Builders of model cars, boats, small robots and camera mounts need a standard size hobby servo that turns a control horn to a commanded angle and holds it under load. Cheap servos of this size strip their teeth on a knock or develop play. Ours must survive rough hobby use and drop into existing frames. It works in ordinary dust at 0 to 45 °C and need not be watertight.

We make small gears and plastic parts. Our finest gear cutter is module 0.3, and we cannot grind a hole smaller than 3 mm. Assembly is by hand, so pieces must go in without adjustment.

| Need | Target or limit |
|---|---|
| Volume | 200,000 a year |
| Works cost | €5 at most |
| Stall torque at 6 V | 1.08 N m |
| Lasting load | 0.36 N m, enough for 1.8 kg on a 20 mm horn |
| Unloaded speed at 6 V | 300 degrees a second |
| Controlled travel | 180 degrees |
| Travel if control fails | stopped within 220 degrees |
| Free play at the horn | 1 degree at most |
| Stall current | 2.5 A at most |
| Mass | 65 g at most |
| Frame cut-out | 41 × 20.5 mm; a soft lead exit may project up to 6 mm at one end, below the frame |
| Depth below the frame's face | 31 mm at most |
| Height above it, to the shaft's tip | 18 mm at most |
| Frame fixings | four of 4.4 mm on 49 × 10 mm, open to the ends for standard rubber mounts |
| Horn | 25-tooth spline, 5.9 mm across, M3 screw |
| Supply and command | 4.8 to 6 V, 50 Hz pulses |
| Lead | at least 250 mm, three-way plug at 2.54 mm, supply in the middle |

**Design reasoning**

**What the horn asks of the train**

1. **Load cases.** At 1.08 N m a 20 mm horn pulls with 1.08 / 0.020 = 54 N. The lasting load is a third of that. The worst cases are a stall and a knock, which reach the last teeth first.

2. **Motor.** The cut-out allows a case 20 wide. With 1.2 walls, 17.6 is left inside, so I take a bought brushed motor 17 across and 22 long. At 6 V it runs at 14,300 rpm and stalls at 2 A. Behind the lead's resistance it gives 6.6 mN m.

3. **Ratio.** 300 degrees a second is 50 rpm, so the ratio must be about 285. Three meshes would need 6.6 to 1 each. With a ten-tooth pinion at module 0.3, the wheel would have 66 teeth and be about 20 across, too wide for the case. Four meshes fit:

| Mesh | Teeth | Module | Torque of the driven gear at stall |
|---|---|---|---|
| Motor to gear 1 | 10 : 50 | 0.3 | 0.029 N m |
| Gear 1 to gear 2 | 10 : 50 | 0.3 | 0.13 N m |
| Gear 2 to gear 3 | 11 : 49 | 0.3 | 0.52 N m |
| Gear 3 to output | 16 : 41 | 0.4 | 1.19 N m |

At 89% a mesh the train passes 63%: 0.0066 × 285 × 0.63 = 1.19 N m. The small pinions are shifted by +0.4 to limit undercutting, and their wheels by −0.4.

**Four meshes in a 40.5 mm case**

4. **Two pins, not a row.** Three idlers in a row would put motor and output 3 × 9 + 11.4 = 38.4 apart, more than the 38.1 inside the case. Instead gears 1 and 3 share a centre pin, and gear 2 turns on an outer pin in line with the motor. Motor and output are then 20.4 apart.

5. **A hood over the motor's pinion.** The outer pin needs a footing where the pinion turns. A hood on the deck gives it one, and gear 1 reaches under the hood from its open side. A flat gear 2 on top of the hood would raise the train by about 3.5 and the shaft's tip to 19.8 above the frame, over the 18 allowed. So gear 2 is a hollow drum that sits over the hood with 0.3 clear all round.

6. **Board beside the motor.** Under the motor, a 1 mm board with parts on both sides would add some 4 mm to a depth of 27.5 and pass 31. Beside it there is room for a board 19.7 × 17.2, with the potentiometer above, under the output.

**Keeping the last teeth and the horn steady**

7. **Output gear.** At 1.08 N m the teeth carry 1.08 / 0.0082 = 132 N over 3.65 of shared face. With a Lewis factor of about 0.38, the root sees 132 / (3.65 × 0.4 × 0.38) = 240 MPa. That rules out plastic and soft brass. Cold-headed C260 brass, which yields at about 400 MPa, would bear a stall but be the first to fail in a knock. I choose 42CrMo4 steel, cold-headed, with a rolled spline, then quenched and tempered to yield at about 900 MPa, over twice as much. Turning it from 18 mm bar would make chips of about three quarters of the steel, which the cost aim argues against.

8. **Bearings.** The output runs in two 6 × 10 × 2.5 ball bearings, because plain bearings would wear into play. The lower one sits inside the gear on a hollow post, close to the teeth, and the potentiometer's shaft passes through the post. The mesh's 140 N puts 140 × 5.57 / 7.7 = 101 N on it. A linkage pulling 54 N at 9.1 above the upper bearing's middle, 2.4 beyond the shaft's tip, adds 54 × 9.1 / 7.7 = 64 N. The sum is 165 N against a static rating of 218 N.

9. **Idlers.** To save cost they run greased, with bores of 1.53, on bought hardened 1.5 pins. Brass bushes spread the pins' load into the plastic. The pinions are case-hardened steel. Their bores are too small for us to grind, so they are sized before hardening. Each pinion's teeth, cut down to a stub, press into its wheel. Wheel 3 is hardened too; its 6.2 hole is ground, for a fit of 0.03.

10. **Angle and stops.** A potentiometer blade enters a slot in the output gear. Crush ribs, 1.6 across in a slot of 1.5, take up the play. A pin in the wheel meets shoulders in the cover at 97 degrees to each side. At stall it pushes there with 1.19 / 0.00605 = 197 N.

**A case that closes over the gears**

11. **Three mouldings in PBT-GF30.** An aluminium case would weigh about 25 g instead of 14 and use up the mass margin. The middle case carries motor, potentiometer and pins; the cover carries the upper bearing and the ears; the lid closes the board's side. The hood's underside is formed by a core through the motor's hole, so it needs no slide. The seats of the train are held to a position of 0.12.

12. **Four screws, 2 × 32, clamp all three.** They enter the cover by 7.2. The deck's lips are 2 high, while the pins enter the cover's bushes only in the last 1.3 of closing, so the cover is centred first.

**How each piece is made**

- Cover, middle case, lid and grommet: injection moulded, with drafted walls. The grommet is TPE.
- Output gear: 42CrMo4, cold-headed, spline rolled, quenched and tempered, then turned, slotted, drilled and hobbed, so that the heat can't warp its finished seats and teeth.
- Wheel 1: C45 strip, blanked, reamed and hobbed. Wheel 2: C360 brass, turned, bored and hobbed.
- Wheel 3 and pinions 1 to 3: 16MnCr5, turned, hobbed and case-hardened.
- Motor pinion and bushes: C360 brass, turned, with sized bores; the pinion is hobbed.
- Label: die-cut PET film. Board: FR4, with an H-bridge rated 4 A.
- Bought: motor, potentiometer, bearings, pins, stop pin, screws, plug.

**Wires**

A flat 300 lead leaves through the grommet. Its neck, 3.3 high, is squeezed into an opening of 2.8 to relieve the joints. Two wires run to the motor and three to the potentiometer. None crosses a moving joint.

**Order of assembly**

1. Press pinions into wheels, the motor pinion onto its shaft, and the stop pin and lower bearing into the output gear.
2. Press the deck bushes in. Slide gear 1 under the hood until a curved fence stops it, then press in both greased pins.
3. Fit the motor and the potentiometer, set to mid travel, from below. A peg lets the motor seat one way only. Clamp the potentiometer with its screw, and drive the motor's two screws from above before gear 2 covers them.
4. Drop in gear 2, push the output gear onto the blade with its stop pin toward the lead, and drop in gear 3. Grease them.
5. Press the bushes and upper bearing into the cover, lower it on and stick on the label.
6. Solder the wires, lay in the board and grommet, fit the lid and drive the screws.

For service, the four screws release both lid and cover.

**Check against the brief**

| Target | Verdict |
|---|---|
| Stall torque | 1.19 N m calculated, a tenth over; it rests on the assumed 89% a mesh, and a fuse of 0.3 Ω beside the 3.1 Ω of motor and lead would leave only 1.19 × 3.1 / 3.4 = 1.09 N m. Just 0.02 Ω in the bridge, not counted here, takes that below 1.08, so the faster winding must make it up; to be tested with the fuse in |
| Lasting load | About 0.6 A, so 0.6² × 3 Ω = 1.1 W in the motor; temperature to be tested |
| Speed | Missed: 14,300 / 285 gives 300 degrees a second, with no margin, so the train's drag takes it below. The motor needs a faster winding, by as much as the measured drag asks; 5% would raise the stall current to 2 × 1.05² = 2.2 A |
| Travel; hard stop | Angles met: 180 degrees; 194 between stops, under 220. Whether the cover's shoulders bear a run into them at full speed is still to be worked out and tested |
| Free play | Missed with the present seats: 0.43 degrees from tooth backlash alone; play on the pins and bearings brings it near 1, and seat errors could take it past: 2 × 0.12 × tan 20° / 8.2 = 0.0107, or 0.6 degrees, at the last mesh, and 0.43 + 0.6 = 1.03 before any play on the pins. The other way, the same errors take 2 × 0.12 × tan 20° = 0.087 from a backlash of 0.04, and the gears can bind. Seats and bores must be held closer, to limits still to be worked out, at some cost in moulds and sizing; to be tested |
| Stall current | Met with the present winding: 2 A of 2.5. The limit leaves room for one 11% faster, 2 × 1.11² = 2.46 A, but above 2.2 A the lead needs thicker wires than its 26 AWG; to be checked once the drag is measured |
| Mass | About 55 g, to be weighed |
| Cut-out | Case met, 40.5 × 20 in 41 × 20.5; the soft exit projects 5 of 6, and fitting it through a frame is to be tested |
| Depth; height | Met: 27.5 of 31; 16.3 of 18 |
| Fixings, horn | Met: four of 4.4 on 49 × 10, slotted to the ends; 25 teeth, 5.9 across, M3 |
| Supply, command | Designed for; to be tested |
| Lead and plug | Met: 300, over 250; three ways at 2.54, supply in the middle |
| Temperature range | To be tested |
| Volume | Moulding, heading and blanking suit it; rate to be tested |
| Hand assembly without adjustment | Missed with the present seats, as gears can bind; the closer ones must cure it, which a trial build has to show |
| Cost | Not costed; a priced parts list must be set against the €5 before release. It is served by the headed gear, strip wheel, slide-free case mouldings and pins instead of idler bearings; the output gear's steel is dearer to head and hob than brass |

Weak spots: at the full 1.19 N m the stress in the output gear's teeth is a tenth higher, 264 MPa, under a third of the steel's yield. Of all the teeth, wheel 2's brass ones come nearest to yielding in a stall: they carry 0.13 / 0.0075 = 17 N and see about 17 / (1.1 × 0.3 × 0.38) = 136 MPa, nearly half of the 300 or so that they bear. Whether the train survives rough use must still be proved by knocks on the horn. Safety in a long stall is missed: nothing limits the current, so it puts 12 W into the motor, enough to burn someone or start a fire. The board needs a self-resetting fuse, chosen by test to trip before a long stall overheats the motor, at 0 °C and 4.8 V too, when only about 4.8 / 3.4 = 1.4 A flows, yet carry 0.6 A at 45 °C; it costs a little stall torque. The shaft and seams are unsealed. It need not be watertight, but dust can pass the 0.2 gap round the spline into the open upper bearing; a dust test must show whether the shaft needs a seal. The controller must pause for a few microseconds between driving and braking; without that the bridge's transistors would overlap.

Open points, not yet in the model that follows:

- Fuse, closer seats and bores: no release without them.
- Faster winding: holds up release too, as long as the speed, or the stall torque with the fuse in, is short.

design.py (build123d, millimetres) builds the pieces and their assembly, and ends with product, the parts list, where each made piece names the folder of its shop programs. Its other words: bodies: what moves as one, the first standing still; joins: how the copies of a body hold; joints: a tree, each at 0 in the pose drawn; couples: gears, screws, belts and cables; cables: drawn only; order: each copy with the way it comes from, and how far; show: about six seconds of the product at work; yearly: how many are made in a year; spec: the ratings, loads, sizes and flows of such a product; drives: what moves each axis; tools: tool points with their payload; tolerances: datums, sizes and fits that matter, by piece. Part 1 of 2:

FILE: design.py
"""Standard-size digital hobby servo with metal gears: 180 degrees, 1.08 N m at 6 V, 55 g."""
import math

from build123d import *


# ---- Case
CASE_L, CASE_W, CASE_R = 40.5, 20, 1
LID_H, MIDDLE_H = 5.4, 20.1
LID_EDGE_R, EDGE_R, CORNER_R = 0.9, 0.2, 0.35
SEAM_BREAK = 0.1  # on the rims' outer edges: each seam shows as a fine line
DIMPLE_D, DIMPLE_H, GATE_D = 3.4, 0.25, 1.4  # a ring sunk round the gate's mark, under the middle of the lid
ROOT_R, ROOM_CORNER_R = 0.3, 0.6  # inside corners
WALL, HUMP_WALL = 1.2, 1.05
DRAFT, LOW_DRAFT, LEAD_DRAFT = 0.6, 1.5, 6  # degrees: tall walls, low steps, lips that lead in
FIT = 0.05  # play a side where mouldings locate each other
LEAD_IN = 0.3

# ---- Case screws, 2 x 32 for plastics, from below
SCREW_X, SCREW_Y = 18, 7.75
SCREW_D, SCREW_L, SCREW_HEAD_D, SCREW_HEAD_H = 2, 32, 3.8, 1.7
SCREW_HOLE_D, PILOT_D, PILOT_DEPTH = 2.2, 1.6, 7.9
COVER_POST_R, POST_R = 2, 2.2  # corner posts
HEAD_RECESS_R, HEAD_RECESS_H = 2.1, 0.7

# ---- Levels above the floor; the servo stands on its screw heads
LID_Z = SCREW_HEAD_H - HEAD_RECESS_H
SEAM_Z = LID_Z + LID_H
DECK_Z = SEAM_Z + MIDDLE_H

# ---- Gear train, 285 : 1: module, pinion teeth, wheel teeth, the pinion's shift (the wheel takes it off)
MESH_1 = (0.3, 10, 50, 0.4)  # motor to gear 1; 0.3 is the finest hob
MESH_2 = (0.3, 10, 50, 0.4)  # gear 1 to gear 2
MESH_3 = (0.3, 11, 49, 0.4)  # gear 2 to gear 3
MESH_4 = (0.4, 16, 41, 0.15)  # gear 3 to output
PRESSURE_ANGLE, BACKLASH = 20, 0.02  # backlash: taken off each tooth


def pinion_of(mesh):
    return mesh[0], mesh[1], mesh[3]


def wheel_of(mesh):
    return mesh[0], mesh[2], -mesh[3]


def tip_d(module, teeth, shift):
    return module * (teeth + 2 + 2 * shift)


def root_d(module, teeth, shift):
    return module * (teeth - 2.5 + 2 * shift)


def centres(mesh):
    return mesh[0] * (mesh[1] + mesh[2]) / 2


def ratio(mesh):
    return mesh[2] / mesh[1]


OUTPUT_X = CASE_L / 2 - 10
CENTRE_X = OUTPUT_X - centres(MESH_4)
MOTOR_X = CENTRE_X - centres(MESH_1)  # the outer pin stands in line with the motor
TRAVEL, STOP_ANGLE = 90, 97  # degrees to each side: under control, and to the hard stop

# ---- Gear cover; heights from its rim, which lies on the deck
EAR_SPAN, EAR_W, EAR_R, EAR_Z, EAR_T = 54.2, 18.5, 1.8, 1, 2.4
EAR_HOLE_D, EAR_PITCH_X, EAR_PITCH_Y, EAR_SLOT_W = 4.4, 49, 10, 2.5  # standard servo mounting, 49 x 10
RIB_W, RIB_H = 1.1, 1.7
REBATE, REBATE_Z, SHOULDER_Z = 0.4, 8.7, 9.2
HUMP_W, HUMP_Z, SWELL_D, ARC_R = 17.7, 11.1, 19.7, 6.3
PAD_X0, PAD_X1, PAD_Z, LOBE_D = -14.2, -1.3, 11.6, 4.3
LABEL_L, LABEL_W, LABEL_R, LABEL_T, LABEL_GAP = 10.6, 15.5, 0.3, 0.2, 0.15
LABEL_X = (PAD_X0 + PAD_X1) / 2
BOSS_D, BOSS_Z, CROWN_D, CROWN_Z, SHAFT_HOLE_D = 13.3, 12.5, 10.9, 13.2, 6.3
SWELL_ROOM_D = 16.6
STOP_BLOCK_L, STOP_BLOCK_Y, STOP_BLOCK_Z = 2.6, 5.2, 7.2

# ---- Heights of the gears above the deck
THRUST_GAP, END_PLAY = 0.05, 0.25  # under each gear, and in all on each pin
PIN_D, PIN_MOUTH_D = 1.5, 1.85  # needle rollers DIN 5402 serve as pins
PIN_BORE, PIN_SOCKET_D, PIN_SEAT_D = 1.53, 1.52, 1.47  # the gears run on the pins, the cover's bushes slip over them, the deck's grip them
CENTRE_PIN_L, OUTER_PIN_L, PIN_END_GAP = 11.8, 6.8, 0.1
BUSH_D, BUSH_L, DECK_BUSH_D, DECK_BUSH_L = 3.6, 1.4, 3, 1.7  # in the cover, and in the deck and its hood
BUSH_PROUD, BUSH_WALL = 0.1, 1  # the bushes stand out of their bosses
BUSH_TAPER, BUSH_TAPER_L, BUSH_MOUTH = 0.1, 0.2, 0.1  # lead-ins on the bush's foot and at its pocket's mouth
BUSH_PRESS = 0.03  # interference on the diameter, under a knurl
SPIGOT_BITE, SPIGOT_PRESS = 0.06, 0.03  # the same over the pinions' stubs: in a soft wheel, and in the ground hole of the hard one
SEAT_POSITION = 0.12  # the zone of each moulded seat of the gear train; the moulds' pins are corrected to it after the first shots
COVER_PRESS, BEARING_PRESS = 0.02, 0.01  # light push fits: the bearings are shut in, and more would pinch their balls
WHEEL_1_Z, WHEEL_1_T, PINION_1_L = 0.35, 0.8, 1.95
WHEEL_2_Z, WHEEL_2_T = 1.6, 1.1
DRUM_D, DRUM_BORE, DRUM_H, DRUM_TOP_T = 9.6, 7.6, 5.15, 1.4
PINION_3_L, WHEEL_3_T, PINION_3_PROUD = 4.05, 1.7, 0.2
SPIGOT_1_D, SPIGOT_2_D, SPIGOT_3_D = 3, 3.3, 6.2  # the wheels' holes; each pinion's teeth, cut down to stubs, grip there as a straight knurl
SPIGOT_CHAMFER, KEY_CHAMFER = 0.16, 0.1
HOOD_D, HOOD_FRONT, HOOD_H, HOOD_ROOF_Z, HOOD_ROOF_D, HOOD_Z = 7, 0.6, 2.8, 1.7, 4.8, 5
NEST_PLAY, NEST_T, NEST_H, NEST_ARC = 0.2, 0.85, 1.2, 70  # a curved fence that stops gear 1 over its bush
PINION_1_Z = BUSH_PROUD + THRUST_GAP
PINION_2_Z = HOOD_Z + BUSH_PROUD + THRUST_GAP
PINION_3_Z = WHEEL_1_Z + WHEEL_1_T + PINION_1_L + THRUST_GAP
WHEEL_3_Z = PINION_3_Z + PINION_3_L
SPIGOT_1_L = WHEEL_1_Z + WHEEL_1_T - PINION_1_Z
SPIGOT_2_L = WHEEL_2_Z + DRUM_H - PINION_2_Z
SPIGOT_3_L = WHEEL_3_T + PINION_3_PROUD
COVER_BUSH_Z = WHEEL_3_Z + SPIGOT_3_L + END_PLAY - 2 * THRUST_GAP
PINION_2_L = COVER_BUSH_Z - END_PLAY + THRUST_GAP - WHEEL_2_Z - DRUM_H
PIN_TOP = COVER_BUSH_Z + BUSH_L - PIN_END_GAP  # both pins are pressed down to this height
MOTOR_PINION_Z, MOTOR_PINION_L, MOTOR_PINION_BORE = -0.65, 2.1, 1.5  # pressed over the shaft's knurl
MOTOR_PINION_TAPER = 0.15  # leads its teeth into wheel 1

# ---- Output gear; heights from the underside of its hub
OUTPUT_Z, OUTPUT_PLAY = 1.6, 0.2  # above the deck, and its end play
HUB_D, HUB_H, OUTPUT_WHEEL_T, WHEEL_CHAMFER = 12, 1.2, 4, 0.2
LOWER_BEARING = UPPER_BEARING = (6, 10, 2.5)  # MR106: bore, outside, width; it bears 218 N at rest and carries 165 at stall
BEARING_RELIEF = 0.2  # in the cover, over the inner ring
COLLAR_D, COLLAR_Z = 7, 7.5
SEAT_PLAY = 0.02  # the inner rings slide on
RELIEF_D, RELIEF_H = 8.8, 0.3  # clears the lower bearing's inner ring
NECK_D = 5.1
SPLINE_D, SPLINE_Z, SPLINE_L, SPLINE_CHAMFER = 5.9, 11.1, 4.6, 0.45  # the standard 25T servo spline
SPLINE, SPLINE_ANGLE = (0.23, 25, 0), 30  # module, teeth, shift; flank angle
HORN_THREAD, HORN_THREAD_L, HORN_DRILL_D, HORN_DRILL_L, HORN_CSK_D = 3, 5, 2.5, 6.3, 4  # M3 for the horn's screw
DRILL_POINT = 0.3  # of the diameter, at 118 degrees
DRIVE_SLOT_L, DRIVE_SLOT_W, DRIVE_SLOT_H = 5.6, 1.5, 2.4
BLADE_PLAY, BLADE_CHAMFER = 0.1, 0.4  # of the potentiometer's blade in that slot
BLADE_RIB_R, BLADE_RIB_PITCH, BLADE_CRUSH = 0.2, 2.8, 0.05  # two ribs on each flat take up that play: the slot crushes each by so much
STOP_PIN_D, STOP_PIN_L, STOP_PIN_R, STOP_HOLE_L = 2, 4, 6.1, 2.1  # a grooved pin on the floor of a drilled hole
STOP_PIN_Z = HUB_H + OUTPUT_WHEEL_T - STOP_HOLE_L
OUTPUT_H = SPLINE_Z + SPLINE_L
UPPER_BEARING_Z = OUTPUT_Z + COLLAR_Z + OUTPUT_PLAY
SEAT_TOP = COLLAR_Z + OUTPUT_PLAY + UPPER_BEARING[2]

# ---- Motor and potentiometer, which hang under the deck
SEAT_DROP = 2.4  # their seats, under the deck's top
MOTOR_D, MOTOR_L, MOTOR_CAP_L, MOTOR_SHAFT_D = 17, 19.5, 1.5, 1.5
MOTOR_BOSS_D, MOTOR_BOSS_H, MOTOR_TAIL_D, MOTOR_TAIL_H = 5, 1.5, 4.5, 1
KNURL_D = 1.55  # the straight knurl on the shaft's end, drawn smooth over its crests
MOTOR_KEY_X, MOTOR_KEY_D, MOTOR_KEY_H = -5.4, 1.5, 1  # a peg in the vent hole of its face lets it seat one way only
MOTOR_TAG_Y, MOTOR_TAG = 6, (1.6, 0.3, 1.6)
MOTOR_SCREW_Y, MOTOR_SCREW_D, MOTOR_SCREW_L, MOTOR_SCREW_HOLE, MOTOR_THREAD_L = 5.4, 1.6, 4, 1.8, 2.5
MOTOR_SCREW_HEAD_D, MOTOR_SCREW_HEAD_H, MOTOR_SCREW_SINK = 3.2, 1.3, 0.4
POT_W, POT_H, POT_BUSH_D, POT_BUSH_H, POT_SHAFT_D, POT_EDGE = 11, 4.6, 5.5, 1.1, 4, 0.2
POT_TAG_X, POT_TAG_PITCH, POT_TAG = 4.2, 2.3, (0.3, 1, 1.4)
POT_SHAFT_HOLE, POT_CHEEK_L, POT_CHEEK_DROP, POT_BOSS_D = 4.2, 8, 5, 4
POT_CORE_PITCH, POT_CORE_D = 7.2, 2  # four pockets core its seat
POT_SCREW_L, POT_SCREW_HEAD_D, POT_SCREW_FLANGE = 5, 7, 0.5
POT_SCREW_X = OUTPUT_X - POT_W / 2 - POT_BOSS_D / 2 - 2 * FIT
POT_BOSS_SHORT = 0.15  # so that the screw's flange bears on the potentiometer before it meets the boss
JOURNAL_FOOT_D, JOURNAL_SHORT = 6.7, 0.1

# ---- Lips, rails and ribs
LIP_T, LIP_H, LIP_END_X, LIP_END_Y, LIP_FOOT = 0.95, 0.9, 15.4, 5, 0.15
DECK_LIP_H, DECK_LIP_GAP = 2, 2.7  # they centre the cover before the pins meet its bushes, and stand back round wheel 2
CRADLE_H, CRADLE_PLAY = 3.3, 0.2  # two arcs in the lid catch the motor's tail in a knock
BOARD_X0, BOARD_X1, BOARD_W, BOARD_T = -1, 18.7, 17.2, 1
BOARD_Z = SEAM_Z + 3.8
BOARD_RIB_X, BOARD_RIB_T, BOARD_RIB_H, BOARD_PLAY = (0.6, 12), 1, 1.1, 0.2
BOARD_NOTCH, BOARD_NOTCH_R = 2.5, 1.5  # round the corner posts
WIRE_HOLE_D, POT_WIRE_HOLE_D = 0.9, 0.7
LEAD_PAD_X, LEAD_PAD_PITCH = 13.4, 2.3
MOTOR_PAD_X, MOTOR_PAD_Y, POT_PAD_X = 0.3, 5, 17.1

# ---- Grommet, lead and plug
GROMMET_Z, GROMMET_OUT, GROMMET_R = SEAM_Z - 0.2, 5, 0.5
GROMMET_ROOT, GROMMET_TIP = (6.2, 3.3), (5.4, 2.8)
GROMMET_NECK, GROMMET_FLANGE, GROMMET_FLANGE_T = (6.2, 3.3), (7.2, 4.2), 0.9
GROMMET_NOTCH = (5.9, 2.8)  # lid and middle case squeeze the neck onto the lead, which relieves its joints
WIRE_D, WIRE_PITCH = 1.1, 1.12
MOTOR_WIRE_D, POT_WIRE_D = 0.9, 0.6
LEAD_ARCH = ((28.8, 0.4, 0.7, -3, 0.08), (34.5, -2.8, 0.5, -46, -0.1))  # x, y, rise, heading, climb
LEAD_BANK = 20  # degrees that the ribbon twists there
LEAD_RUN = ((45, -8.5, -0.6, -8, -0.05), (57, -4.5, -1.3, 40, -0.03))  # on to the coil
COIL_X, COIL_Y, COIL_R, COIL_STEPS, COIL_RISE = 60, 12, 10, 27, 1.15  # the 300 lead lies coiled, in eighths of a turn
PLUG_L, PLUG_W, PLUG_H, PLUG_PITCH, PLUG_KEY = 14, 7.9, 2.6, 2.54, 0.5  # JR servo plug for 0.64 pins at 2.54
PLUG_X, PLUG_Y = 43.6, 8
CONTACT_W, CONTACT_L, PLUG_NOSE = 1.6, 11, 0.8

UP = (Align.CENTER, Align.CENTER, Align.MIN)
DOWN = (Align.CENTER, Align.CENTER, Align.MAX)
CORNERS = [(sx * SCREW_X, sy * SCREW_Y) for sx in (-1, 1) for sy in (-1, 1)]


def level(z):
    return Plane.XY.offset(z)


def lean(height, angle=DRAFT):
    return height * math.tan(math.radians(angle))


def top_edges(shape):
    return shape.faces().sort_by(Axis.Z)[-1].edges()


def sharp_corners(sketch):
    def kink(vertex):
        ways = [edge.tangent_at(vertex.center()) for edge in sketch.edges() if edge.distance_to(vertex) < 1e-5]
        return len(ways) == 2 and ways[0].cross(ways[1]).length > 0.05

    return sketch.vertices().filter_by(kink)


def turned(*points):
    """A solid of revolution about z from its half section, given as (diameter, z)."""
    with BuildPart() as body:
        with BuildSketch(Plane.XZ):
            Polygon(*[(d / 2, z) for d, z in points], align=None)
        revolve(axis=Axis.Z)
    return body.part


def peg(d, start, end, angle=DRAFT):
    """A round boss or core pin, d across at its root, that narrows from start to end."""
    return turned((0, start), (d, start), (d - 2 * lean(abs(end - start), angle), end), (0, end))


def drafted(sketch, height, angle=DRAFT):
    """A level sketch extruded upward, or downward by a negative height, narrowing as it goes."""
    way = (0, 0, math.copysign(1, height))
    with BuildPart() as prism:
        extrude(sketch, abs(height), dir=way)
    root = Plane((0, 0, sketch.faces()[0].center().Z), z_dir=way)
    return Part([solid.draft([face for face in solid.faces() if abs(face.normal_at().Z) < 0.5], root, angle) for solid in prism.solids()])


def raised(sketch, height, angle=LOW_DRAFT, r=EDGE_R):
    """A drafted step or hollow, with the edge at its far end rounded."""
    with BuildPart() as step:
        add(drafted(sketch, height, angle))
        fillet(step.faces().sort_by(Axis.Z)[-1 if height > 0 else 0].edges(), r)
    return step.part


def case_outline(z, inset=0):
    with BuildSketch(level(z)) as outline:
        RectangleRounded(CASE_L - 2 * inset, CASE_W - 2 * inset, CASE_R - inset)
    return outline.sketch


def corner_outline(r, z=0):
    """The four corners of the case, each rounded with r about its screw and running out past the walls."""
    with BuildSketch(level(z)) as outline:
        with GridLocations(2 * (SCREW_X + r), 2 * (SCREW_Y + r), 2, 2):
            RectangleRounded(4 * r, 4 * r, r)
    return outline.sketch


def room_outline(post_r, z=0, inset=0):
    """The inside of the case walls, less the four corner posts."""
    with BuildSketch(level(z)) as outline:
        Rectangle(CASE_L - 2 * (WALL + inset), CASE_W - 2 * (WALL + inset))
        add(corner_outline(post_r), mode=Mode.SUBTRACT)
        fillet([v for v in outline.vertices() if abs(v.X) > SCREW_X + FIT or abs(v.Y) > SCREW_Y + FIT], ROOM_CORNER_R)
    return outline.sketch


def teeth_outline(module, teeth, shift, tip=None, angle=PRESSURE_ANGLE, thinner=BACKLASH):
    """Involute spur teeth, one of them centred on +x; tip: the diameter of a blank that is turned smaller."""
    pressure = math.radians(angle)
    pitch_r, root_r = module * teeth / 2, root_d(module, teeth, shift) / 2
    base_r, tip_r = pitch_r * math.cos(pressure), (tip or tip_d(module, teeth, shift)) / 2
    thickness = module * (math.pi / 2 + 2 * shift * math.tan(pressure)) - thinner

    def half_angle(r):
        roll = math.acos(min(base_r / r, 1))
        return thickness / (2 * pitch_r) + math.tan(pressure) - pressure - math.tan(roll) + roll

    def point(r, turn):
        return r * math.cos(turn), r * math.sin(turn)

    foot_r, step = max(base_r, root_r), 2 * math.pi / teeth
    flank = (foot_r, (foot_r + tip_r) / 2, tip_r)
    with BuildSketch() as outline:
        with BuildLine():
            for k in range(teeth):
                turn = k * step
                for side in (-1, 1):
                    ThreePointArc(*[point(r, turn + side * half_angle(r)) for r in flank])
                    if foot_r > root_r:
                        Line(*[point(r, turn + side * half_angle(foot_r)) for r in (root_r, foot_r)])
                ThreePointArc(*[point(tip_r, turn + side * half_angle(tip_r)) for side in (-1, 0, 1)])
                gap = (half_angle(foot_r), step / 2, step - half_angle(foot_r))
                ThreePointArc(*[point(root_r, turn + part) for part in gap])
        make_face()
    return outline.sketch


def edge_break(d, z, size, way=1):
    """What a chamfer takes off the rim of diameter d at the upper (way 1) or lower (-1) end z."""
    return turned((d - 2 * size, z), (d + 2 * size, z - 2 * way * size), (d + 2 * size, z))


def countersink(mouth_d, z, way=1):
    """A cone of 90 degrees sunk into the upper (way 1) or lower (-1) end z."""
    return turned((0, z), (mouth_d, z), (0, z - way * mouth_d / 2))


def bush_pocket(d, length, mouth, way):
    """The pocket of a bush, sunk downward (way -1) or upward (1) from its mouth; it follows the bush's tapered foot."""
    seat, floor = d - BUSH_PRESS, mouth + way * (length - BUSH_PROUD)
    return turned((0, mouth), (seat + 2 * BUSH_MOUTH, mouth), (seat, mouth + way * BUSH_MOUTH), (seat, floor - way * BUSH_TAPER_L),
                  (d - 2 * BUSH_TAPER, floor), (0, floor))


def case_wall(z, height):
    """The outside of the case from its widest level z, drafted, with the edge at its far end broken for a seam."""
    with BuildPart() as wall:
        add(drafted(case_outline(z), height))
        chamfer(wall.faces().sort_by(Axis.Z)[-1 if height > 0 else 0].edges(), SEAM_BREAK)
    return wall.part


def cross_recess(z, size, depth):
    with BuildPart() as recess:
        with BuildSketch(level(z)):
            Rectangle(size, size / 4)
            Rectangle(size / 4, size)
        extrude(amount=-depth)
    return recess.part


# ================================================================ mouldings
def hump_outline(inset, z, swell_d=SWELL_D):
    """The raised part of the cover: the swelling over the output gear, the straight run and the arc over gear 2."""
    with BuildSketch(level(z)) as outline:
        with Locations((PAD_X0 + inset, 0)):
            Rectangle(OUTPUT_X - PAD_X0 - inset, HUMP_W - 2 * inset, align=(Align.MIN, Align.CENTER))
        with Locations((OUTPUT_X, 0)):
            Circle(swell_d / 2)
        with Locations((MOTOR_X, 0)):
            Circle(ARC_R - inset)
        fillet(sharp_corners(outline.sketch_local), CORNER_R)
    return outline.sketch


def ear(side):
    """A mounting ear with its two slotted holes and its rib, at the end side * x."""
    root = CASE_L / 2 - WALL / 2
    with BuildPart() as lug:
        with BuildSketch(level(EAR_Z)) as outline:
            with Locations((side * (root + EAR_SPAN / 2) / 2, 0)):
                Rectangle(EAR_SPAN / 2 - root, EAR_W)
            fillet(outline.vertices().group_by(Axis.X)[-1 if side > 0 else 0], EAR_R)
            with Locations(*[(side * EAR_PITCH_X / 2, y * EAR_PITCH_Y / 2) for y in (-1, 1)]):
                Circle(EAR_HOLE_D / 2, mode=Mode.SUBTRACT)
            with Locations(*[(side * EAR_SPAN / 2, y * EAR_PITCH_Y / 2) for y in (-1, 1)]):
                Rectangle(EAR_SPAN - EAR_PITCH_X, EAR_SLOT_W, mode=Mode.SUBTRACT)
        add(raised(outline.sketch, EAR_T, DRAFT))
        top = EAR_Z + EAR_T
        with BuildSketch(Plane.XZ) as rib:
            toe = side * (EAR_SPAN / 2 - 2 * EDGE_R)
            Polygon(*[(side * root, top), (toe, top), (side * root, top + RIB_H)][::side], align=None)
        with BuildPart():
            web = extrude(rib.sketch, RIB_W / 2, both=True)
            fillet(web.edges().sort_by(SortBy.LENGTH)[-2:], EDGE_R)
    return lug.part


def make_gear_cover():
    ceiling, low_ceiling = HUMP_Z - WALL, SHOULDER_Z - WALL
    _, bearing_d, bearing_h = UPPER_BEARING
    with BuildPart() as cover:
        # walls, widest at the ears' underside, and the rebated shoulder
        add(raised(case_outline(EAR_Z), REBATE_Z - EAR_Z, DRAFT))
        add(case_wall(EAR_Z, -EAR_Z))
        add(raised(case_outline(REBATE_Z, REBATE), SHOULDER_Z - REBATE_Z))
        add([ear(-1), ear(1)])
        # hump, label pad with the lobe over the centre pin, stepped boss
        foot = REBATE_Z - 2 * EDGE_R
        add(raised(hump_outline(0, foot), HUMP_Z - foot))
        with BuildSketch(level(foot)) as pad:
            with Locations((LABEL_X, 0)):
                Rectangle(PAD_X1 - PAD_X0, HUMP_W)
            with Locations((CENTRE_X, 0)):
                Circle(LOBE_D / 2)
            fillet(sharp_corners(pad.sketch_local), CORNER_R)
        add(raised(pad.sketch, PAD_Z - foot))
        for d, z0, z1 in ((BOSS_D, HUMP_Z, BOSS_Z), (CROWN_D, BOSS_Z, CROWN_Z)):
            with BuildSketch(level(z0)) as ring:
                with Locations((OUTPUT_X, 0)):
                    Circle(d / 2)
            add(raised(ring.sketch, z1 - z0))
        with BuildSketch(level(PAD_Z)) as recess:
            with Locations((LABEL_X, 0)):
                RectangleRounded(LABEL_L + 2 * LABEL_GAP, LABEL_W + 2 * LABEL_GAP, LABEL_R)
        extrude(recess.sketch, -LABEL_T, mode=Mode.SUBTRACT)
        # the gear room
        add(raised(room_outline(COVER_POST_R), low_ceiling, DRAFT, ROOT_R), mode=Mode.SUBTRACT)
        add(raised(hump_outline(HUMP_WALL, low_ceiling, SWELL_ROOM_D), ceiling - low_ceiling), mode=Mode.SUBTRACT)
        # two shoulders for the stop pin
        reach = STOP_PIN_R * math.cos(math.radians(STOP_ANGLE)) - STOP_PIN_D / 2
        with BuildSketch(level(ceiling)) as stops:
            for side, align in ((1, Align.MIN), (-1, Align.MAX)):
                with Locations((OUTPUT_X + reach, side * STOP_BLOCK_Y)):
                    Rectangle(STOP_BLOCK_L, (CASE_W - WALL) / 2 - STOP_BLOCK_Y - REBATE, align=(Align.MAX, align))
        add(drafted(stops.sketch, STOP_BLOCK_Z - ceiling))
        # seat of the upper bearing, which bears on the outer ring only
        seat, floor, clear = bearing_d - COVER_PRESS, UPPER_BEARING_Z + bearing_h, bearing_d - WALL
        with Locations((OUTPUT_X, 0)):
            add(peg(bearing_d + 2 * WALL, ceiling, UPPER_BEARING_Z, LOW_DRAFT))
            add(turned((0, UPPER_BEARING_Z), (seat + 2 * LEAD_IN, UPPER_BEARING_Z), (seat, UPPER_BEARING_Z + LEAD_IN), (seat, floor),
                       (clear, floor), (clear - 2 * BEARING_RELIEF, floor + BEARING_RELIEF), (SHAFT_HOLE_D, floor + BEARING_RELIEF),
                       (SHAFT_HOLE_D, CROWN_Z), (0, CROWN_Z)), mode=Mode.SUBTRACT)
        # pockets of the two pin bushes
        mouth = COVER_BUSH_Z + BUSH_PROUD
        with Locations((CENTRE_X, 0), (MOTOR_X, 0)):
            add(peg(BUSH_D + 2 * BUSH_WALL, ceiling, mouth, LOW_DRAFT))
            add(bush_pocket(BUSH_D, BUSH_L, mouth, 1), mode=Mode.SUBTRACT)
        # pilot holes of the case screws
        with Locations(*CORNERS):
            add(turned((0, 0), (SCREW_HOLE_D, 0), (PILOT_D, 2 * LEAD_IN), (PILOT_D - 2 * lean(PILOT_DEPTH), PILOT_DEPTH), (0, PILOT_DEPTH)), mode=Mode.SUBTRACT)
    return cover.part


def lip_outline(z, windows, more=0):
    """Lips and ribs in plan: each (x0, x1, y0, y1) and its mirror across the centre line, grown by more all round."""
    with BuildSketch(level(z)) as outline:
        for x0, x1, y0, y1 in windows:
            with Locations(*{((x0 + x1) / 2, side * (y0 + y1) / 2) for side in (-1, 1)}):
                Rectangle(x1 - x0 + 2 * more, y1 - y0 + 2 * more)
    return outline.sketch


def grommet_notch(z):
    """The opening for the grommet's neck, in a piece whose origin lies z above the floor."""
    with BuildPart() as notch:
        with BuildSketch(Plane.YZ.offset(CASE_L / 2)):
            with Locations((0, GROMMET_Z - z)):
                RectangleRounded(*GROMMET_NOTCH, GROMMET_R)
        extrude(amount=WALL + LEAD_IN, both=True)
    return notch.part


def motor_pocket():
    """The bore that centres the motor's boss and runs on under the hood, round the pinion."""
    return peg(MOTOR_BOSS_D + 2 * FIT, MIDDLE_H - SEAT_DROP, MIDDLE_H + HOOD_ROOF_Z)


def make_middle_case():
    deck, under, seat = MIDDLE_H, MIDDLE_H - WALL, MIDDLE_H - SEAT_DROP
    inner_x, inner_y = CASE_L / 2 - WALL - FIT, CASE_W / 2 - WALL - FIT
    with BuildPart() as middle:
        add(case_wall(0, deck))
        add(raised(room_outline(POST_R), under, DRAFT, ROOT_R), mode=Mode.SUBTRACT)
        add(grommet_notch(SEAM_Z), mode=Mode.SUBTRACT)
        # lips that locate the cover, with a gap through which gear 1 slides in, and the fence that stops it
        wheel_r = tip_d(*wheel_of(MESH_1)) / 2
        lips = [(-LIP_END_X, MOTOR_X - DECK_LIP_GAP, inner_y - LIP_T, inner_y), (CENTRE_X + wheel_r + 2 * LEAD_IN, LIP_END_X, inner_y - LIP_T, inner_y),
                (-inner_x, LIP_T - inner_x, DECK_LIP_GAP, LIP_END_Y), (inner_x - LIP_T, inner_x, -LIP_END_Y, LIP_END_Y)]
        add(drafted(lip_outline(deck, lips), DECK_LIP_H, LEAD_DRAFT))
        with BuildSketch(level(deck)) as nest:
            with Locations((CENTRE_X, 0)):
                SlotArc(CenterArc((0, 0), wheel_r + NEST_PLAY + NEST_T / 2, 90 - NEST_ARC / 2, NEST_ARC, mode=Mode.PRIVATE), NEST_T)
        add(drafted(nest.sketch, NEST_H, LOW_DRAFT))
        # hood over the motor's pinion, open toward gear 1; it carries the outer pin's bush
        with BuildSketch(level(deck)) as hood:
            with Locations((MOTOR_X, 0)):
                Circle(HOOD_D / 2)
            with Locations((MOTOR_X + HOOD_FRONT, 0)):
                Rectangle(HOOD_D, HOOD_D, align=(Align.MIN, Align.CENTER), mode=Mode.SUBTRACT)
        add(drafted(hood.sketch, HOOD_H))
        with Locations((MOTOR_X, 0)):
            add(peg(HOOD_ROOF_D, deck + HOOD_ROOF_Z, deck + HOOD_Z))
            add(bush_pocket(DECK_BUSH_D, DECK_BUSH_L, deck + HOOD_Z, -1), mode=Mode.SUBTRACT)
        # the motor's seat with its peg, and the boss under the centre pin
        with BuildSketch(level(under)) as seats:
            with Locations((MOTOR_X, 0)):
                Circle(MOTOR_BOSS_D / 2 + WALL)
                SlotCenterToCenter(2 * MOTOR_SCREW_Y, MOTOR_SCREW_HOLE + 2 * LIP_T, rotation=90)
            with Locations((MOTOR_X + MOTOR_KEY_X / 2, 0)):
                SlotCenterToCenter(-MOTOR_KEY_X, MOTOR_KEY_D + 2 * LEAD_IN)
            with Locations((CENTRE_X, 0)):
                Circle(DECK_BUSH_D / 2 + BUSH_WALL)
        add(drafted(seats.sketch, seat - under, LOW_DRAFT))
        with Locations((MOTOR_X + MOTOR_KEY_X, 0)):
            add(peg(MOTOR_KEY_D - FIT, seat, seat - MOTOR_KEY_H, 2 * LEAD_DRAFT))
        # the potentiometer's seat, over its whole face, so that the screw's flange clamps it flat
        with BuildSketch(level(under)) as pad:
            with Locations((OUTPUT_X, 0)):
                RectangleRounded(POT_W + 2 * LEAD_IN, POT_W + 2 * LEAD_IN, ROOM_CORNER_R)
                with GridLocations(POT_CORE_PITCH, POT_CORE_PITCH, 2, 2):
                    Circle(POT_CORE_D / 2, mode=Mode.SUBTRACT)
        add(drafted(pad.sketch, seat - under, LOW_DRAFT))
        with Locations((MOTOR_X, 0)):
            add(motor_pocket(), mode=Mode.SUBTRACT)
        with Locations((MOTOR_X, MOTOR_SCREW_Y, seat), (MOTOR_X, -MOTOR_SCREW_Y, seat)):
            Cylinder(MOTOR_SCREW_HOLE / 2, SEAT_DROP, align=UP, mode=Mode.SUBTRACT)
            add(peg(MOTOR_SCREW_HEAD_D + 4 * FIT, SEAT_DROP, SEAT_DROP - MOTOR_SCREW_SINK, LOW_DRAFT), mode=Mode.SUBTRACT)
        with Locations((CENTRE_X, 0)):
            add(bush_pocket(DECK_BUSH_D, DECK_BUSH_L, deck, -1), mode=Mode.SUBTRACT)
        # journal of the lower bearing, bored for the potentiometer's bush and shaft
        journal, foot = LOWER_BEARING[0] - SEAT_PLAY, deck + OUTPUT_Z
        top, bush = foot + LOWER_BEARING[2] - JOURNAL_SHORT, POT_BUSH_D + SEAT_PLAY
        with Locations((OUTPUT_X, 0)):
            add(peg(JOURNAL_FOOT_D, deck, foot, LOW_DRAFT))
            add(turned((0, foot), (journal, foot), (journal, top - LEAD_IN), (journal - LEAD_IN, top), (0, top)))
            add(turned((0, seat), (bush + LEAD_IN, seat), (bush, seat + LEAD_IN), (bush, under), (POT_SHAFT_HOLE + 2 * lean(top - under), under),
                       (POT_SHAFT_HOLE, top), (0, top)), mode=Mode.SUBTRACT)
        # cheeks that key the potentiometer, and the boss of its screw
        cheek = POT_W / 2 + FIT
        cheeks = [(OUTPUT_X - POT_CHEEK_L / 2, OUTPUT_X + POT_CHEEK_L / 2, cheek, cheek + LIP_T)]
        add(drafted(lip_outline(under, cheeks), WALL - POT_CHEEK_DROP))
        with Locations((POT_SCREW_X, 0)):
            back = seat - POT_H + POT_BOSS_SHORT
            add(peg(POT_BOSS_D, under, back))
            add(turned((0, back), (SCREW_D, back), (PILOT_D, back + LEAD_IN), (PILOT_D - 2 * lean(under - back), under), (0, under)), mode=Mode.SUBTRACT)
        # four ribs that keep the board down on the lid's rails
        ribs = [(x - BOARD_RIB_T / 2 - lean(under), x + BOARD_RIB_T / 2 + lean(under), inner_y - BOARD_RIB_H, inner_y + WALL / 2) for x in BOARD_RIB_X]
        add(drafted(lip_outline(under, ribs), BOARD_Z + BOARD_T + BOARD_PLAY - SEAM_Z - under))
        with Locations(*CORNERS):
            add(screw_way(), mode=Mode.SUBTRACT)
    return middle.part


def screw_way():
    """The way of a case screw through the middle case, cored from both ends."""
    wide = SCREW_HOLE_D + 2 * lean(MIDDLE_H / 2)
    return turned((0, 0), (wide, 0), (SCREW_HOLE_D, MIDDLE_H / 2), (wide, MIDDLE_H), (0, MIDDLE_H))


def make_bottom_lid():
    inner_x, inner_y = CASE_L / 2 - WALL - FIT, CASE_W / 2 - WALL - FIT
    with BuildPart() as lid:
        add(drafted(case_outline(LID_H), -LID_H))
        fillet(lid.faces().sort_by(Axis.Z)[0].edges(), LID_EDGE_R)
        chamfer(top_edges(lid.part), SEAM_BREAK)
        add(turned((GATE_D, 0), (DIMPLE_D, 0), (DIMPLE_D - 2 * DIMPLE_H, DIMPLE_H), (GATE_D + 2 * DIMPLE_H, DIMPLE_H)), mode=Mode.SUBTRACT)
        # the hollow, with a step at each corner over the screw's head
        step = HEAD_RECESS_H + WALL
        add(drafted(room_outline(POST_R, LID_H), step - LID_H), mode=Mode.SUBTRACT)
        well = room_outline(HEAD_RECESS_R + LIP_T, step, lean(LID_H - step))
        add(raised(well, WALL - step, DRAFT, ROOT_R), mode=Mode.SUBTRACT)
        # recesses for the screw heads, open at the corners
        add(drafted(corner_outline(HEAD_RECESS_R), HEAD_RECESS_H, LOW_DRAFT), mode=Mode.SUBTRACT)
        with Locations(*CORNERS):
            add(peg(SCREW_HOLE_D + 2 * lean(LID_H), LID_H, HEAD_RECESS_H), mode=Mode.SUBTRACT)
        add(grommet_notch(LID_Z), mode=Mode.SUBTRACT)
        # lips that locate it, and four rails that carry the board
        lip_y = GROMMET_FLANGE[0] / 2 + LEAD_IN
        ends = [(-inner_x, LIP_T - inner_x, lip_y, LIP_END_Y), (inner_x - LIP_T, inner_x, lip_y, LIP_END_Y)]
        rails = [(x - BOARD_RIB_T / 2, x + BOARD_RIB_T / 2, inner_y - LIP_T, inner_y) for x in BOARD_RIB_X]
        add(drafted(lip_outline(WALL, ends + rails, LIP_FOOT), LID_H - WALL))
        add(drafted(lip_outline(LID_H, ends), LIP_H, LEAD_DRAFT))
        add(drafted(lip_outline(LID_H, rails), BOARD_Z - SEAM_Z))
        # two arcs round the motor's tail
        with BuildSketch(level(WALL)) as arcs:
            with Locations((MOTOR_X, 0)):
                Circle(MOTOR_TAIL_D / 2 + CRADLE_PLAY + LIP_T)
                Circle(MOTOR_TAIL_D / 2 + CRADLE_PLAY, mode=Mode.SUBTRACT)
                Rectangle(2 * MOTOR_TAIL_D, MOTOR_TAIL_D - LIP_T, mode=Mode.INTERSECT)
        add(drafted(arcs.sketch, CRADLE_H - WALL))
        with Locations((MOTOR_X, 0)):
            bore, foot = MOTOR_TAIL_D + 2 * CRADLE_PLAY, CRADLE_H - 2 * LEAD_IN
            add(turned((0, foot), (bore, foot), (bore + 2 * LEAD_IN, CRADLE_H), (0, CRADLE_H)), mode=Mode.SUBTRACT)
    return lid.part


def lead_way():
    """The way of the flat lead through the grommet, which fits it at the tip."""
    length = WALL + GROMMET_FLANGE_T + GROMMET_OUT
    with BuildPart() as way:
        with BuildSketch(Plane.YZ.offset(-WALL - GROMMET_FLANGE_T)):
            SlotCenterToCenter(2 * WIRE_PITCH, WIRE_D + 2 * lean(length))
        extrude(amount=length, taper=DRAFT)
    return way.part


def make_grommet():
    """Origin: the middle of the lead, on the outside of the end wall."""
    with BuildPart() as grommet:
        for size, x0, x1 in ((GROMMET_FLANGE, -WALL - GROMMET_FLANGE_T, -WALL), (GROMMET_NECK, -WALL, 0), (GROMMET_FLANGE, 0, GROMMET_FLANGE_T)):
            with BuildSketch(Plane.YZ.offset(x0)):
                RectangleRounded(*size, GROMMET_R)
            extrude(amount=x1 - x0)
        for size, x in ((GROMMET_ROOT, GROMMET_FLANGE_T), (GROMMET_TIP, GROMMET_OUT)):
            with BuildSketch(Plane.YZ.offset(x)):
                RectangleRounded(*size, GROMMET_R)
        loft()
        fillet(grommet.faces().sort_by(Axis.X)[-1].edges(), EDGE_R)
        add(lead_way(), mode=Mode.SUBTRACT)
    return grommet.part


def make_label():
    with BuildPart() as label:
        with BuildSketch():
            RectangleRounded(LABEL_L, LABEL_W, LABEL_R)
        extrude(amount=LABEL_T)
    return label.part


# ================================================================ gears
def make_output_gear():
    _, recess_d, recess_h = LOWER_BEARING
    recess_d -= BEARING_PRESS
    seat_d = UPPER_BEARING[0] - SEAT_PLAY
    wheel_d, wheel_top = tip_d(*wheel_of(MESH_4)), HUB_H + OUTPUT_WHEEL_T
    with BuildPart() as gear:
        # hub, collar, bearing seat and neck
        add(turned((0, 0), (HUB_D - 2 * WHEEL_CHAMFER, 0), (HUB_D, WHEEL_CHAMFER), (HUB_D, wheel_top), (COLLAR_D, wheel_top), (COLLAR_D, COLLAR_Z), (seat_d, COLLAR_Z),
                   (seat_d, SEAT_TOP - LEAD_IN), (seat_d - LEAD_IN, SEAT_TOP), (NECK_D, SEAT_TOP), (NECK_D, SPLINE_Z), (0, SPLINE_Z)))
        with BuildSketch(level(HUB_H)):
            add(teeth_outline(*wheel_of(MESH_4)))
        extrude(amount=OUTPUT_WHEEL_T)
        add(edge_break(wheel_d, wheel_top, WHEEL_CHAMFER), mode=Mode.SUBTRACT)
        # spline, chamfered at its tip
        with BuildSketch(level(SPLINE_Z)):
            add(teeth_outline(*SPLINE, tip=SPLINE_D, angle=SPLINE_ANGLE))
        extrude(amount=SPLINE_L)
        add(edge_break(SPLINE_D, OUTPUT_H, SPLINE_CHAMFER), mode=Mode.SUBTRACT)
        # countersunk M3 hole
        thread_end, drill_end = OUTPUT_H - HORN_THREAD_L, OUTPUT_H - HORN_DRILL_L
        add(turned((0, OUTPUT_H), (HORN_CSK_D, OUTPUT_H), (HORN_THREAD, OUTPUT_H - (HORN_CSK_D - HORN_THREAD) / 2), (HORN_THREAD, thread_end),
                   (HORN_DRILL_D, thread_end), (HORN_DRILL_D, drill_end), (0, drill_end - DRILL_POINT * HORN_DRILL_D)), mode=Mode.SUBTRACT)
        # recess of the lower bearing, slot for the potentiometer, hole of the stop pin
        add(turned((0, 0), (recess_d + LEAD_IN, 0), (recess_d, LEAD_IN), (recess_d, recess_h), (RELIEF_D, recess_h),
                   (RELIEF_D, recess_h + RELIEF_H), (0, recess_h + RELIEF_H)), mode=Mode.SUBTRACT)
        with BuildSketch(level(recess_h + RELIEF_H)):
            SlotOverall(DRIVE_SLOT_L, DRIVE_SLOT_W)
        extrude(amount=DRIVE_SLOT_H, mode=Mode.SUBTRACT)
        with BuildSketch(level(recess_h + RELIEF_H)):
            SlotOverall(DRIVE_SLOT_L + 2 * LEAD_IN, DRIVE_SLOT_W + 2 * LEAD_IN)
        extrude(amount=LEAD_IN, taper=45, mode=Mode.SUBTRACT)
        with Locations((STOP_PIN_R, 0, STOP_PIN_Z)):
            add(turned((0, -DRILL_POINT * STOP_PIN_D), (STOP_PIN_D, 0), (STOP_PIN_D, STOP_HOLE_L), (0, STOP_HOLE_L)), mode=Mode.SUBTRACT)
    return gear.part


def spigot_pinion(pinion, length, spigot_d, spigot_l):
    """A pinion that stands on z = 0, with its toothed spigot on top."""
    with BuildPart() as part:
        with BuildSketch():
            add(teeth_outline(*pinion))
        extrude(amount=length)
        with BuildSketch(level(length)):
            add(teeth_outline(*pinion, tip=spigot_d))
        extrude(amount=spigot_l)
        top = length + spigot_l
        add(edge_break(spigot_d, top, SPIGOT_CHAMFER), mode=Mode.SUBTRACT)
        Cylinder(PIN_BORE / 2, top, align=UP, mode=Mode.SUBTRACT)
        add([countersink(PIN_MOUTH_D, top), countersink(PIN_MOUTH_D, 0, -1)], mode=Mode.SUBTRACT)
    return part.part


def make_first_pinion():
    return spigot_pinion(pinion_of(MESH_2), PINION_1_L, SPIGOT_1_D + SPIGOT_BITE, SPIGOT_1_L)


def make_second_pinion():
    return spigot_pinion(pinion_of(MESH_3), PINION_2_L, SPIGOT_2_D + SPIGOT_BITE, SPIGOT_2_L)


def make_third_pinion():
    return spigot_pinion(pinion_of(MESH_4), PINION_3_L, SPIGOT_3_D + SPIGOT_PRESS, SPIGOT_3_L)


def flat_wheel(wheel, thickness, spigot_d):
    with BuildPart() as part:
        with BuildSketch():
            add(teeth_outline(*wheel))
            Circle(spigot_d / 2, mode=Mode.SUBTRACT)
        extrude(amount=thickness)
        add(countersink(spigot_d + 2 * KEY_CHAMFER, thickness), mode=Mode.SUBTRACT)
    return part.part


def make_first_wheel():
    return flat_wheel(wheel_of(MESH_1), WHEEL_1_T, SPIGOT_1_D)


def make_third_wheel():
    """Case-hardened like the pinion that drives it. Its fit holds 2 N m, four times what it carries at stall."""
    return flat_wheel(wheel_of(MESH_3), WHEEL_3_T, SPIGOT_3_D)


def make_second_wheel():
    """A wheel with a hollow drum, which sits over the hood of the deck."""
    with BuildPart() as wheel:
        with BuildSketch():
            add(teeth_outline(*wheel_of(MESH_2)))
        extrude(amount=WHEEL_2_T)
        add(turned((0, WHEEL_2_T), (DRUM_D, WHEEL_2_T), (DRUM_D, DRUM_H - LEAD_IN), (DRUM_D - 2 * LEAD_IN, DRUM_H), (0, DRUM_H)))
        Cylinder(DRUM_BORE / 2, DRUM_H - DRUM_TOP_T, align=UP, mode=Mode.SUBTRACT)
        Cylinder(SPIGOT_2_D / 2, DRUM_H, align=UP, mode=Mode.SUBTRACT)
        add(countersink(SPIGOT_2_D + 2 * KEY_CHAMFER, DRUM_H), mode=Mode.SUBTRACT)
    return wheel.part


def make_motor_pinion():
    with BuildPart() as pinion:
        with BuildSketch():
            add(teeth_outline(*pinion_of(MESH_1)))
            Circle(MOTOR_PINION_BORE / 2, mode=Mode.SUBTRACT)
        extrude(amount=MOTOR_PINION_L)
        tip = tip_d(*pinion_of(MESH_1))
        add(turned((tip - 2 * MOTOR_PINION_TAPER, 0), (tip + 2 * MOTOR_PINION_TAPER, 2 * LEAD_IN), (tip + 2 * MOTOR_PINION_TAPER, 0)), mode=Mode.SUBTRACT)
        add(countersink(PIN_MOUTH_D, MOTOR_PINION_L), mode=Mode.SUBTRACT)
    return pinion.part


def knurled_bush(d, length, bore):
    """Its tapered foot goes into the case, and its top is the gears' thrust face."""
    # knurled outside, drawn smooth
    with BuildPart() as bush:
        add(turned((0, 0), (d - 2 * BUSH_TAPER, 0), (d, BUSH_TAPER_L), (d, length), (0, length)))
        Cylinder(bore / 2, length, align=UP, mode=Mode.SUBTRACT)
        add(countersink(PIN_MOUTH_D, length), mode=Mode.SUBTRACT)
    return bush.part


def make_pin_bush():
    return knurled_bush(BUSH_D, BUSH_L, PIN_SOCKET_D)


def make_deck_bush():
    return knurled_bush(DECK_BUSH_D, DECK_BUSH_L, PIN_SEAT_D)


# ================================================================ board
LEAD_PADS = [(LEAD_PAD_X, k * LEAD_PAD_PITCH) for k in (1, 0, -1)]  # ground, supply, signal
MOTOR_PADS = [(MOTOR_PAD_X, k * MOTOR_PAD_Y) for k in (1, -1)]
POT_PADS = [(POT_PAD_X, k * POT_TAG_PITCH) for k in (1, 0, -1)]  # ground, wiper, 3.3 V


def make_control_board():
    """It lies with its controller toward the lid."""
    with BuildPart() as board:
        with BuildSketch() as outline:
            with Locations((BOARD_X0, 0)):
                Rectangle(BOARD_X1 - BOARD_X0, BOARD_W, align=(Align.MIN, Align.CENTER))
            with Locations(*[(SCREW_X + BOARD_NOTCH, side * (SCREW_Y + BOARD_NOTCH)) for side in (-1, 1)]):
                RectangleRounded(4 * BOARD_NOTCH, 4 * BOARD_NOTCH, BOARD_NOTCH_R, mode=Mode.SUBTRACT)
            with Locations(*LEAD_PADS, *MOTOR_PADS):
                Circle(WIRE_HOLE_D / 2, mode=Mode.SUBTRACT)
            with Locations(*POT_PADS):
                Circle(POT_WIRE_HOLE_D / 2, mode=Mode.SUBTRACT)
        extrude(amount=BOARD_T)
    return board.part


# ================================================================ bought pieces
def make_motor_can():
    """Origin: the middle of its front face."""
    with BuildPart() as can:
        Cylinder(MOTOR_D / 2, MOTOR_L - MOTOR_CAP_L, align=DOWN)
        fillet(top_edges(can.part), 0.6)
        Cylinder(MOTOR_D / 2 - 0.3, MOTOR_L, align=DOWN)
        Cylinder(MOTOR_BOSS_D / 2, MOTOR_BOSS_H, align=UP)
        chamfer(top_edges(can.part), LEAD_IN)
        with Locations((0, 0, -MOTOR_L)):
            Cylinder(MOTOR_TAIL_D / 2, MOTOR_TAIL_H, align=DOWN)
            with GridLocations(0, 2 * MOTOR_TAG_Y, 1, 2):
                Box(*MOTOR_TAG, align=DOWN)
        with Locations((0, 0, -MOTOR_L)):
            Cylinder(MOTOR_SHAFT_D / 2 + 0.02, MOTOR_L + MOTOR_BOSS_H, align=UP, mode=Mode.SUBTRACT)
        with GridLocations(0, 2 * MOTOR_SCREW_Y, 1, 2):
            Cylinder(MOTOR_SCREW_D / 2, MOTOR_THREAD_L, align=DOWN, mode=Mode.SUBTRACT)
        with Locations((MOTOR_KEY_X, 0)):
            Cylinder(MOTOR_KEY_D / 2, MOTOR_THREAD_L, align=DOWN, mode=Mode.SUBTRACT)
    return can.part


def make_motor_shaft():
    tail, tip = 0.1 - MOTOR_L, SEAT_DROP + MOTOR_PINION_Z + MOTOR_PINION_L
    with BuildPart() as shaft:
        with Locations((0, 0, tail)):
            Cylinder(MOTOR_SHAFT_D / 2, tip - tail, align=UP)
        with Locations((0, 0, tip)):
            Cylinder(KNURL_D / 2, MOTOR_PINION_L, align=DOWN)
        chamfer(top_edges(shaft.part), 0.15)
    return shaft.part


def make_potentiometer_body():
    """Origin: the middle of its front face."""
    with BuildPart() as body:
        with BuildSketch():
            RectangleRounded(POT_W, POT_W, 1)
        extrude(amount=-POT_H)
        chamfer(body.edges().filter_by(Plane.XY), POT_EDGE)
        Cylinder(POT_BUSH_D / 2, POT_BUSH_H, align=UP)
        chamfer(top_edges(body.part), POT_EDGE)
        with Locations((POT_TAG_X, 0, -POT_H)):
            with GridLocations(0, POT_TAG_PITCH, 1, 3):
                Box(*POT_TAG, align=DOWN)
        with Locations((0, 0, 1 - POT_H)):
            Cylinder(POT_SHAFT_D / 2 + 0.02, POT_H + POT_BUSH_H, align=UP, mode=Mode.SUBTRACT)
    return body.part

def make_potentiometer_shaft():
    """Its moulded blade has a wedge at the tip, which turns it into line with the slot, and four crush ribs, which leave it no play there."""
    mouth = SEAT_DROP + OUTPUT_Z + LOWER_BEARING[2] + RELIEF_H
    foot, tip, flat = 1.05 - POT_H, mouth + DRIVE_SLOT_H - LEAD_IN, (DRIVE_SLOT_W - BLADE_PLAY) / 2
    root, crest = mouth - LEAD_IN, DRIVE_SLOT_W / 2 + BLADE_CRUSH
    with BuildPart() as shaft:
        with Locations((0, 0, foot)):
            Cylinder(POT_SHAFT_D / 2, tip - foot, align=UP)
        chamfer(top_edges(shaft.part), LEAD_IN)
        with BuildSketch(Plane.YZ):
            Polygon((flat, root), (POT_SHAFT_D, root), (POT_SHAFT_D, tip), (flat - BLADE_CHAMFER, tip), (flat, tip - BLADE_CHAMFER), align=None)
            mirror(about=Plane.YZ)
        extrude(amount=POT_SHAFT_D, both=True, mode=Mode.SUBTRACT)
        rib_top = tip - BLADE_CHAMFER
        with GridLocations(BLADE_RIB_PITCH, 2 * (crest - BLADE_RIB_R), 2, 2):
            add(turned((0, root), (2 * BLADE_RIB_R, root), (2 * BLADE_RIB_R, rib_top - BLADE_RIB_R), (0, rib_top)))
    return shaft.part


def bearing_ring(size, inner):
    bore, outside, width = size
    d0, d1 = (bore, bore + 0.3 * (outside - bore)) if inner else (bore + 0.3 * (outside - bore) + 0.1, outside)
    with BuildPart() as ring:
        Cylinder(d1 / 2, width, align=UP)
        Cylinder(d0 / 2, width, align=UP, mode=Mode.SUBTRACT)
        if not inner:  # cage and shields lie below the ring's faces
            with Locations((0, 0, 0), (0, 0, width)):
                Cylinder(outside / 2 - 0.15 * (outside - bore), 0.4, mode=Mode.SUBTRACT)
        fitting = ring.edges().filter_by(GeomType.CIRCLE).group_by(SortBy.RADIUS)[0 if inner else -1]
        chamfer(fitting, 0.1)
    return ring.part


def make_upper_bearing_inner():
    return bearing_ring(UPPER_BEARING, True)


def make_upper_bearing_outer():
    return bearing_ring(UPPER_BEARING, False)


def make_lower_bearing_inner():
    return bearing_ring(LOWER_BEARING, True)


def make_lower_bearing_outer():
    return bearing_ring(LOWER_BEARING, False)


def plain_pin(d, length):
    with BuildPart() as pin:
        Cylinder(d / 2, length, align=UP)
        chamfer(pin.edges().filter_by(GeomType.CIRCLE), d / 10)
    return pin.part


def make_centre_pin():
    return plain_pin(PIN_D, CENTRE_PIN_L)


def make_outer_pin():
    return plain_pin(PIN_D, OUTER_PIN_L)


def make_stop_pin():
    return plain_pin(STOP_PIN_D, STOP_PIN_L)


def pan_screw(d, length, head_d, head_h, tip_d, tip_l, flange=None):
    """A cross-recessed pan head screw; its head bears on z = 0."""
    with BuildPart() as screw:
        Cylinder(head_d / 2, head_h, align=UP)
        fillet(top_edges(screw.part), 0.45 * head_h)
        if flange:
            Cylinder(flange[0] / 2, flange[1], align=UP)
        add(turned((0, 0), (d, 0), (d, tip_l - length), (tip_d, -length), (0, -length)))
        add(cross_recess(head_h, head_d / 2, 0.55 * head_h), mode=Mode.SUBTRACT)
    return screw.part


def make_case_screw():
    return pan_screw(SCREW_D, SCREW_L, SCREW_HEAD_D, SCREW_HEAD_H, 0.4, 1.6)


def make_motor_screw():
    return pan_screw(MOTOR_SCREW_D, MOTOR_SCREW_L, MOTOR_SCREW_HEAD_D, MOTOR_SCREW_HEAD_H, 1.2, 0.2)


def make_potentiometer_screw():
    return pan_screw(SCREW_D, POT_SCREW_L, SCREW_HEAD_D, SCREW_HEAD_H, 1.2, 0.5, (POT_SCREW_HEAD_D, POT_SCREW_FLANGE))


def make_plug_housing():
    """Origin: the middle of the end where the wires enter; it points to +y. Two bevels key it."""
    with BuildPart() as housing:
        Box(PLUG_W, PLUG_L, PLUG_H, align=(Align.CENTER, Align.MIN, Align.CENTER))
        chamfer(housing.edges().filter_by(Axis.Y).group_by(Axis.Z)[0], PLUG_KEY)
        with GridLocations(PLUG_PITCH, 0, 3, 1):
            Box(CONTACT_W, PLUG_L - PLUG_NOSE, CONTACT_W, align=(Align.CENTER, Align.MIN, Align.CENTER), mode=Mode.SUBTRACT)
            Box(1, PLUG_L, 1, align=(Align.CENTER, Align.MIN, Align.CENTER), mode=Mode.SUBTRACT)
            with Locations((0, PLUG_L * 0.6, 0)):
                Box(CONTACT_W - 0.2, 3, PLUG_H, align=UP, mode=Mode.SUBTRACT)
    return housing.part


def make_plug_contact():
    with BuildPart() as contact:
        Box(CONTACT_W, CONTACT_L, CONTACT_W, align=(Align.CENTER, Align.MAX, Align.CENTER))
        Box(0.7, CONTACT_L / 2, 0.7, align=(Align.CENTER, Align.MAX, Align.CENTER), mode=Mode.SUBTRACT)
    return contact.part


# ================================================================ places
def over_deck(x, z, turn=0, y=0, flipped=False):
    return Location((x, y, DECK_Z + z)) * Rot(0, 0, turn) * Rot(180 * flipped, 0, 0)


GEAR_1_TURN = 180 / MESH_2[1]  # a gap of its pinion faces a tooth of wheel 2
MOTOR_TURN = ((180 - GEAR_1_TURN) * MESH_1[2] - 180) / MESH_1[1] % (360 / MESH_1[1])
CONTACT_Y = PLUG_Y - PLUG_L + PLUG_NOSE


def lead_wire(k):
    """One wire of the flat lead, from the board through the grommet and the coil to its contact; k = 1, 0, -1 from the back."""
    wall, lying = CASE_L / 2, WIRE_D / 2

    def beside(x, y, z, heading, climb=0, bank=0):
        c, s = math.cos(math.radians(heading)), math.sin(math.radians(heading))
        side, drop = k * WIRE_PITCH * math.cos(math.radians(bank)), k * WIRE_PITCH * math.sin(math.radians(bank))
        return ["case", [x - side * s, y + side * c, z - drop], [c, s, climb]]

    way = [["case", [LEAD_PAD_X, k * LEAD_PAD_PITCH, BOARD_Z], [0, 0, -1]],
           beside(wall - WALL - GROMMET_FLANGE_T - LEAD_IN, 0, GROMMET_Z, 0), beside(wall + GROMMET_OUT, 0, GROMMET_Z, 0)]
    way += [beside(x, y, GROMMET_Z + rise, heading, climb, LEAD_BANK) for x, y, rise, heading, climb in LEAD_ARCH]
    way += [beside(x, y, GROMMET_Z + rise, heading, climb) for x, y, rise, heading, climb in LEAD_RUN]
    for left in range(COIL_STEPS, -1, -1):
        angle = 90 - 45 * left
        x, y = COIL_X + COIL_R * math.cos(math.radians(angle)), COIL_Y + COIL_R * math.sin(math.radians(angle))
        way.append(beside(x, y, lying + COIL_RISE * left / 8, angle + 90, -COIL_RISE / (2 * math.pi * COIL_R) * (left > 0)))
    bend = COIL_R * 0.7
    way += [beside(PLUG_X + bend, COIL_Y + COIL_R, lying, 180), beside(PLUG_X, COIL_Y + COIL_R - bend, lying, 270)]
    return way + [["case", [PLUG_X + k * PLUG_PITCH, y, PLUG_H / 2], [0, -1, 0]] for y in (PLUG_Y + 1, CONTACT_Y + CONTACT_L)]


def motor_wire(k):
    z = DECK_Z - SEAT_DROP - MOTOR_L - MOTOR_TAG[2] * 0.7
    return [["case", [MOTOR_X + MOTOR_TAG[0] / 2, k * MOTOR_TAG_Y, z], [1, 0, 0]],
            ["case", [MOTOR_PAD_X - 4, k * MOTOR_PAD_Y, z], [1, 0, 0]],
            ["case", [MOTOR_PAD_X, k * MOTOR_PAD_Y, z + 4], [0, 0, 1]],
            ["case", [MOTOR_PAD_X, k * MOTOR_PAD_Y, BOARD_Z], [0, 0, 1]]]


def potentiometer_wire(k):
    """It lies in a loop, long enough to be soldered with the board lifted."""
    y, z, bend = k * POT_TAG_PITCH, DECK_Z - SEAT_DROP - POT_H - POT_TAG[2] * 0.6, 2.3
    return [["case", [OUTPUT_X + POT_TAG_X - POT_TAG[0] / 2, y, z], [-1, 0, 0]],
            ["case", [OUTPUT_X - 1, y, z], [-1, 0, 0]],
            ["case", [OUTPUT_X - 1 - bend, y, z - bend], [0, 0, -1]],
            ["case", [OUTPUT_X - 1, y, z - 2 * bend], [1, 0, 0]],
            ["case", [POT_PAD_X - bend, y, z - 2 * bend], [1, 0, 0]],
            ["case", [POT_PAD_X, y, BOARD_Z + BOARD_T], [0, 0, -1]]]


if __name__ == "__main__":
    pin_bush, deck_bush = make_pin_bush(), make_deck_bush()
    case_screw, motor_screw, contact = make_case_screw(), make_motor_screw(), make_plug_contact()
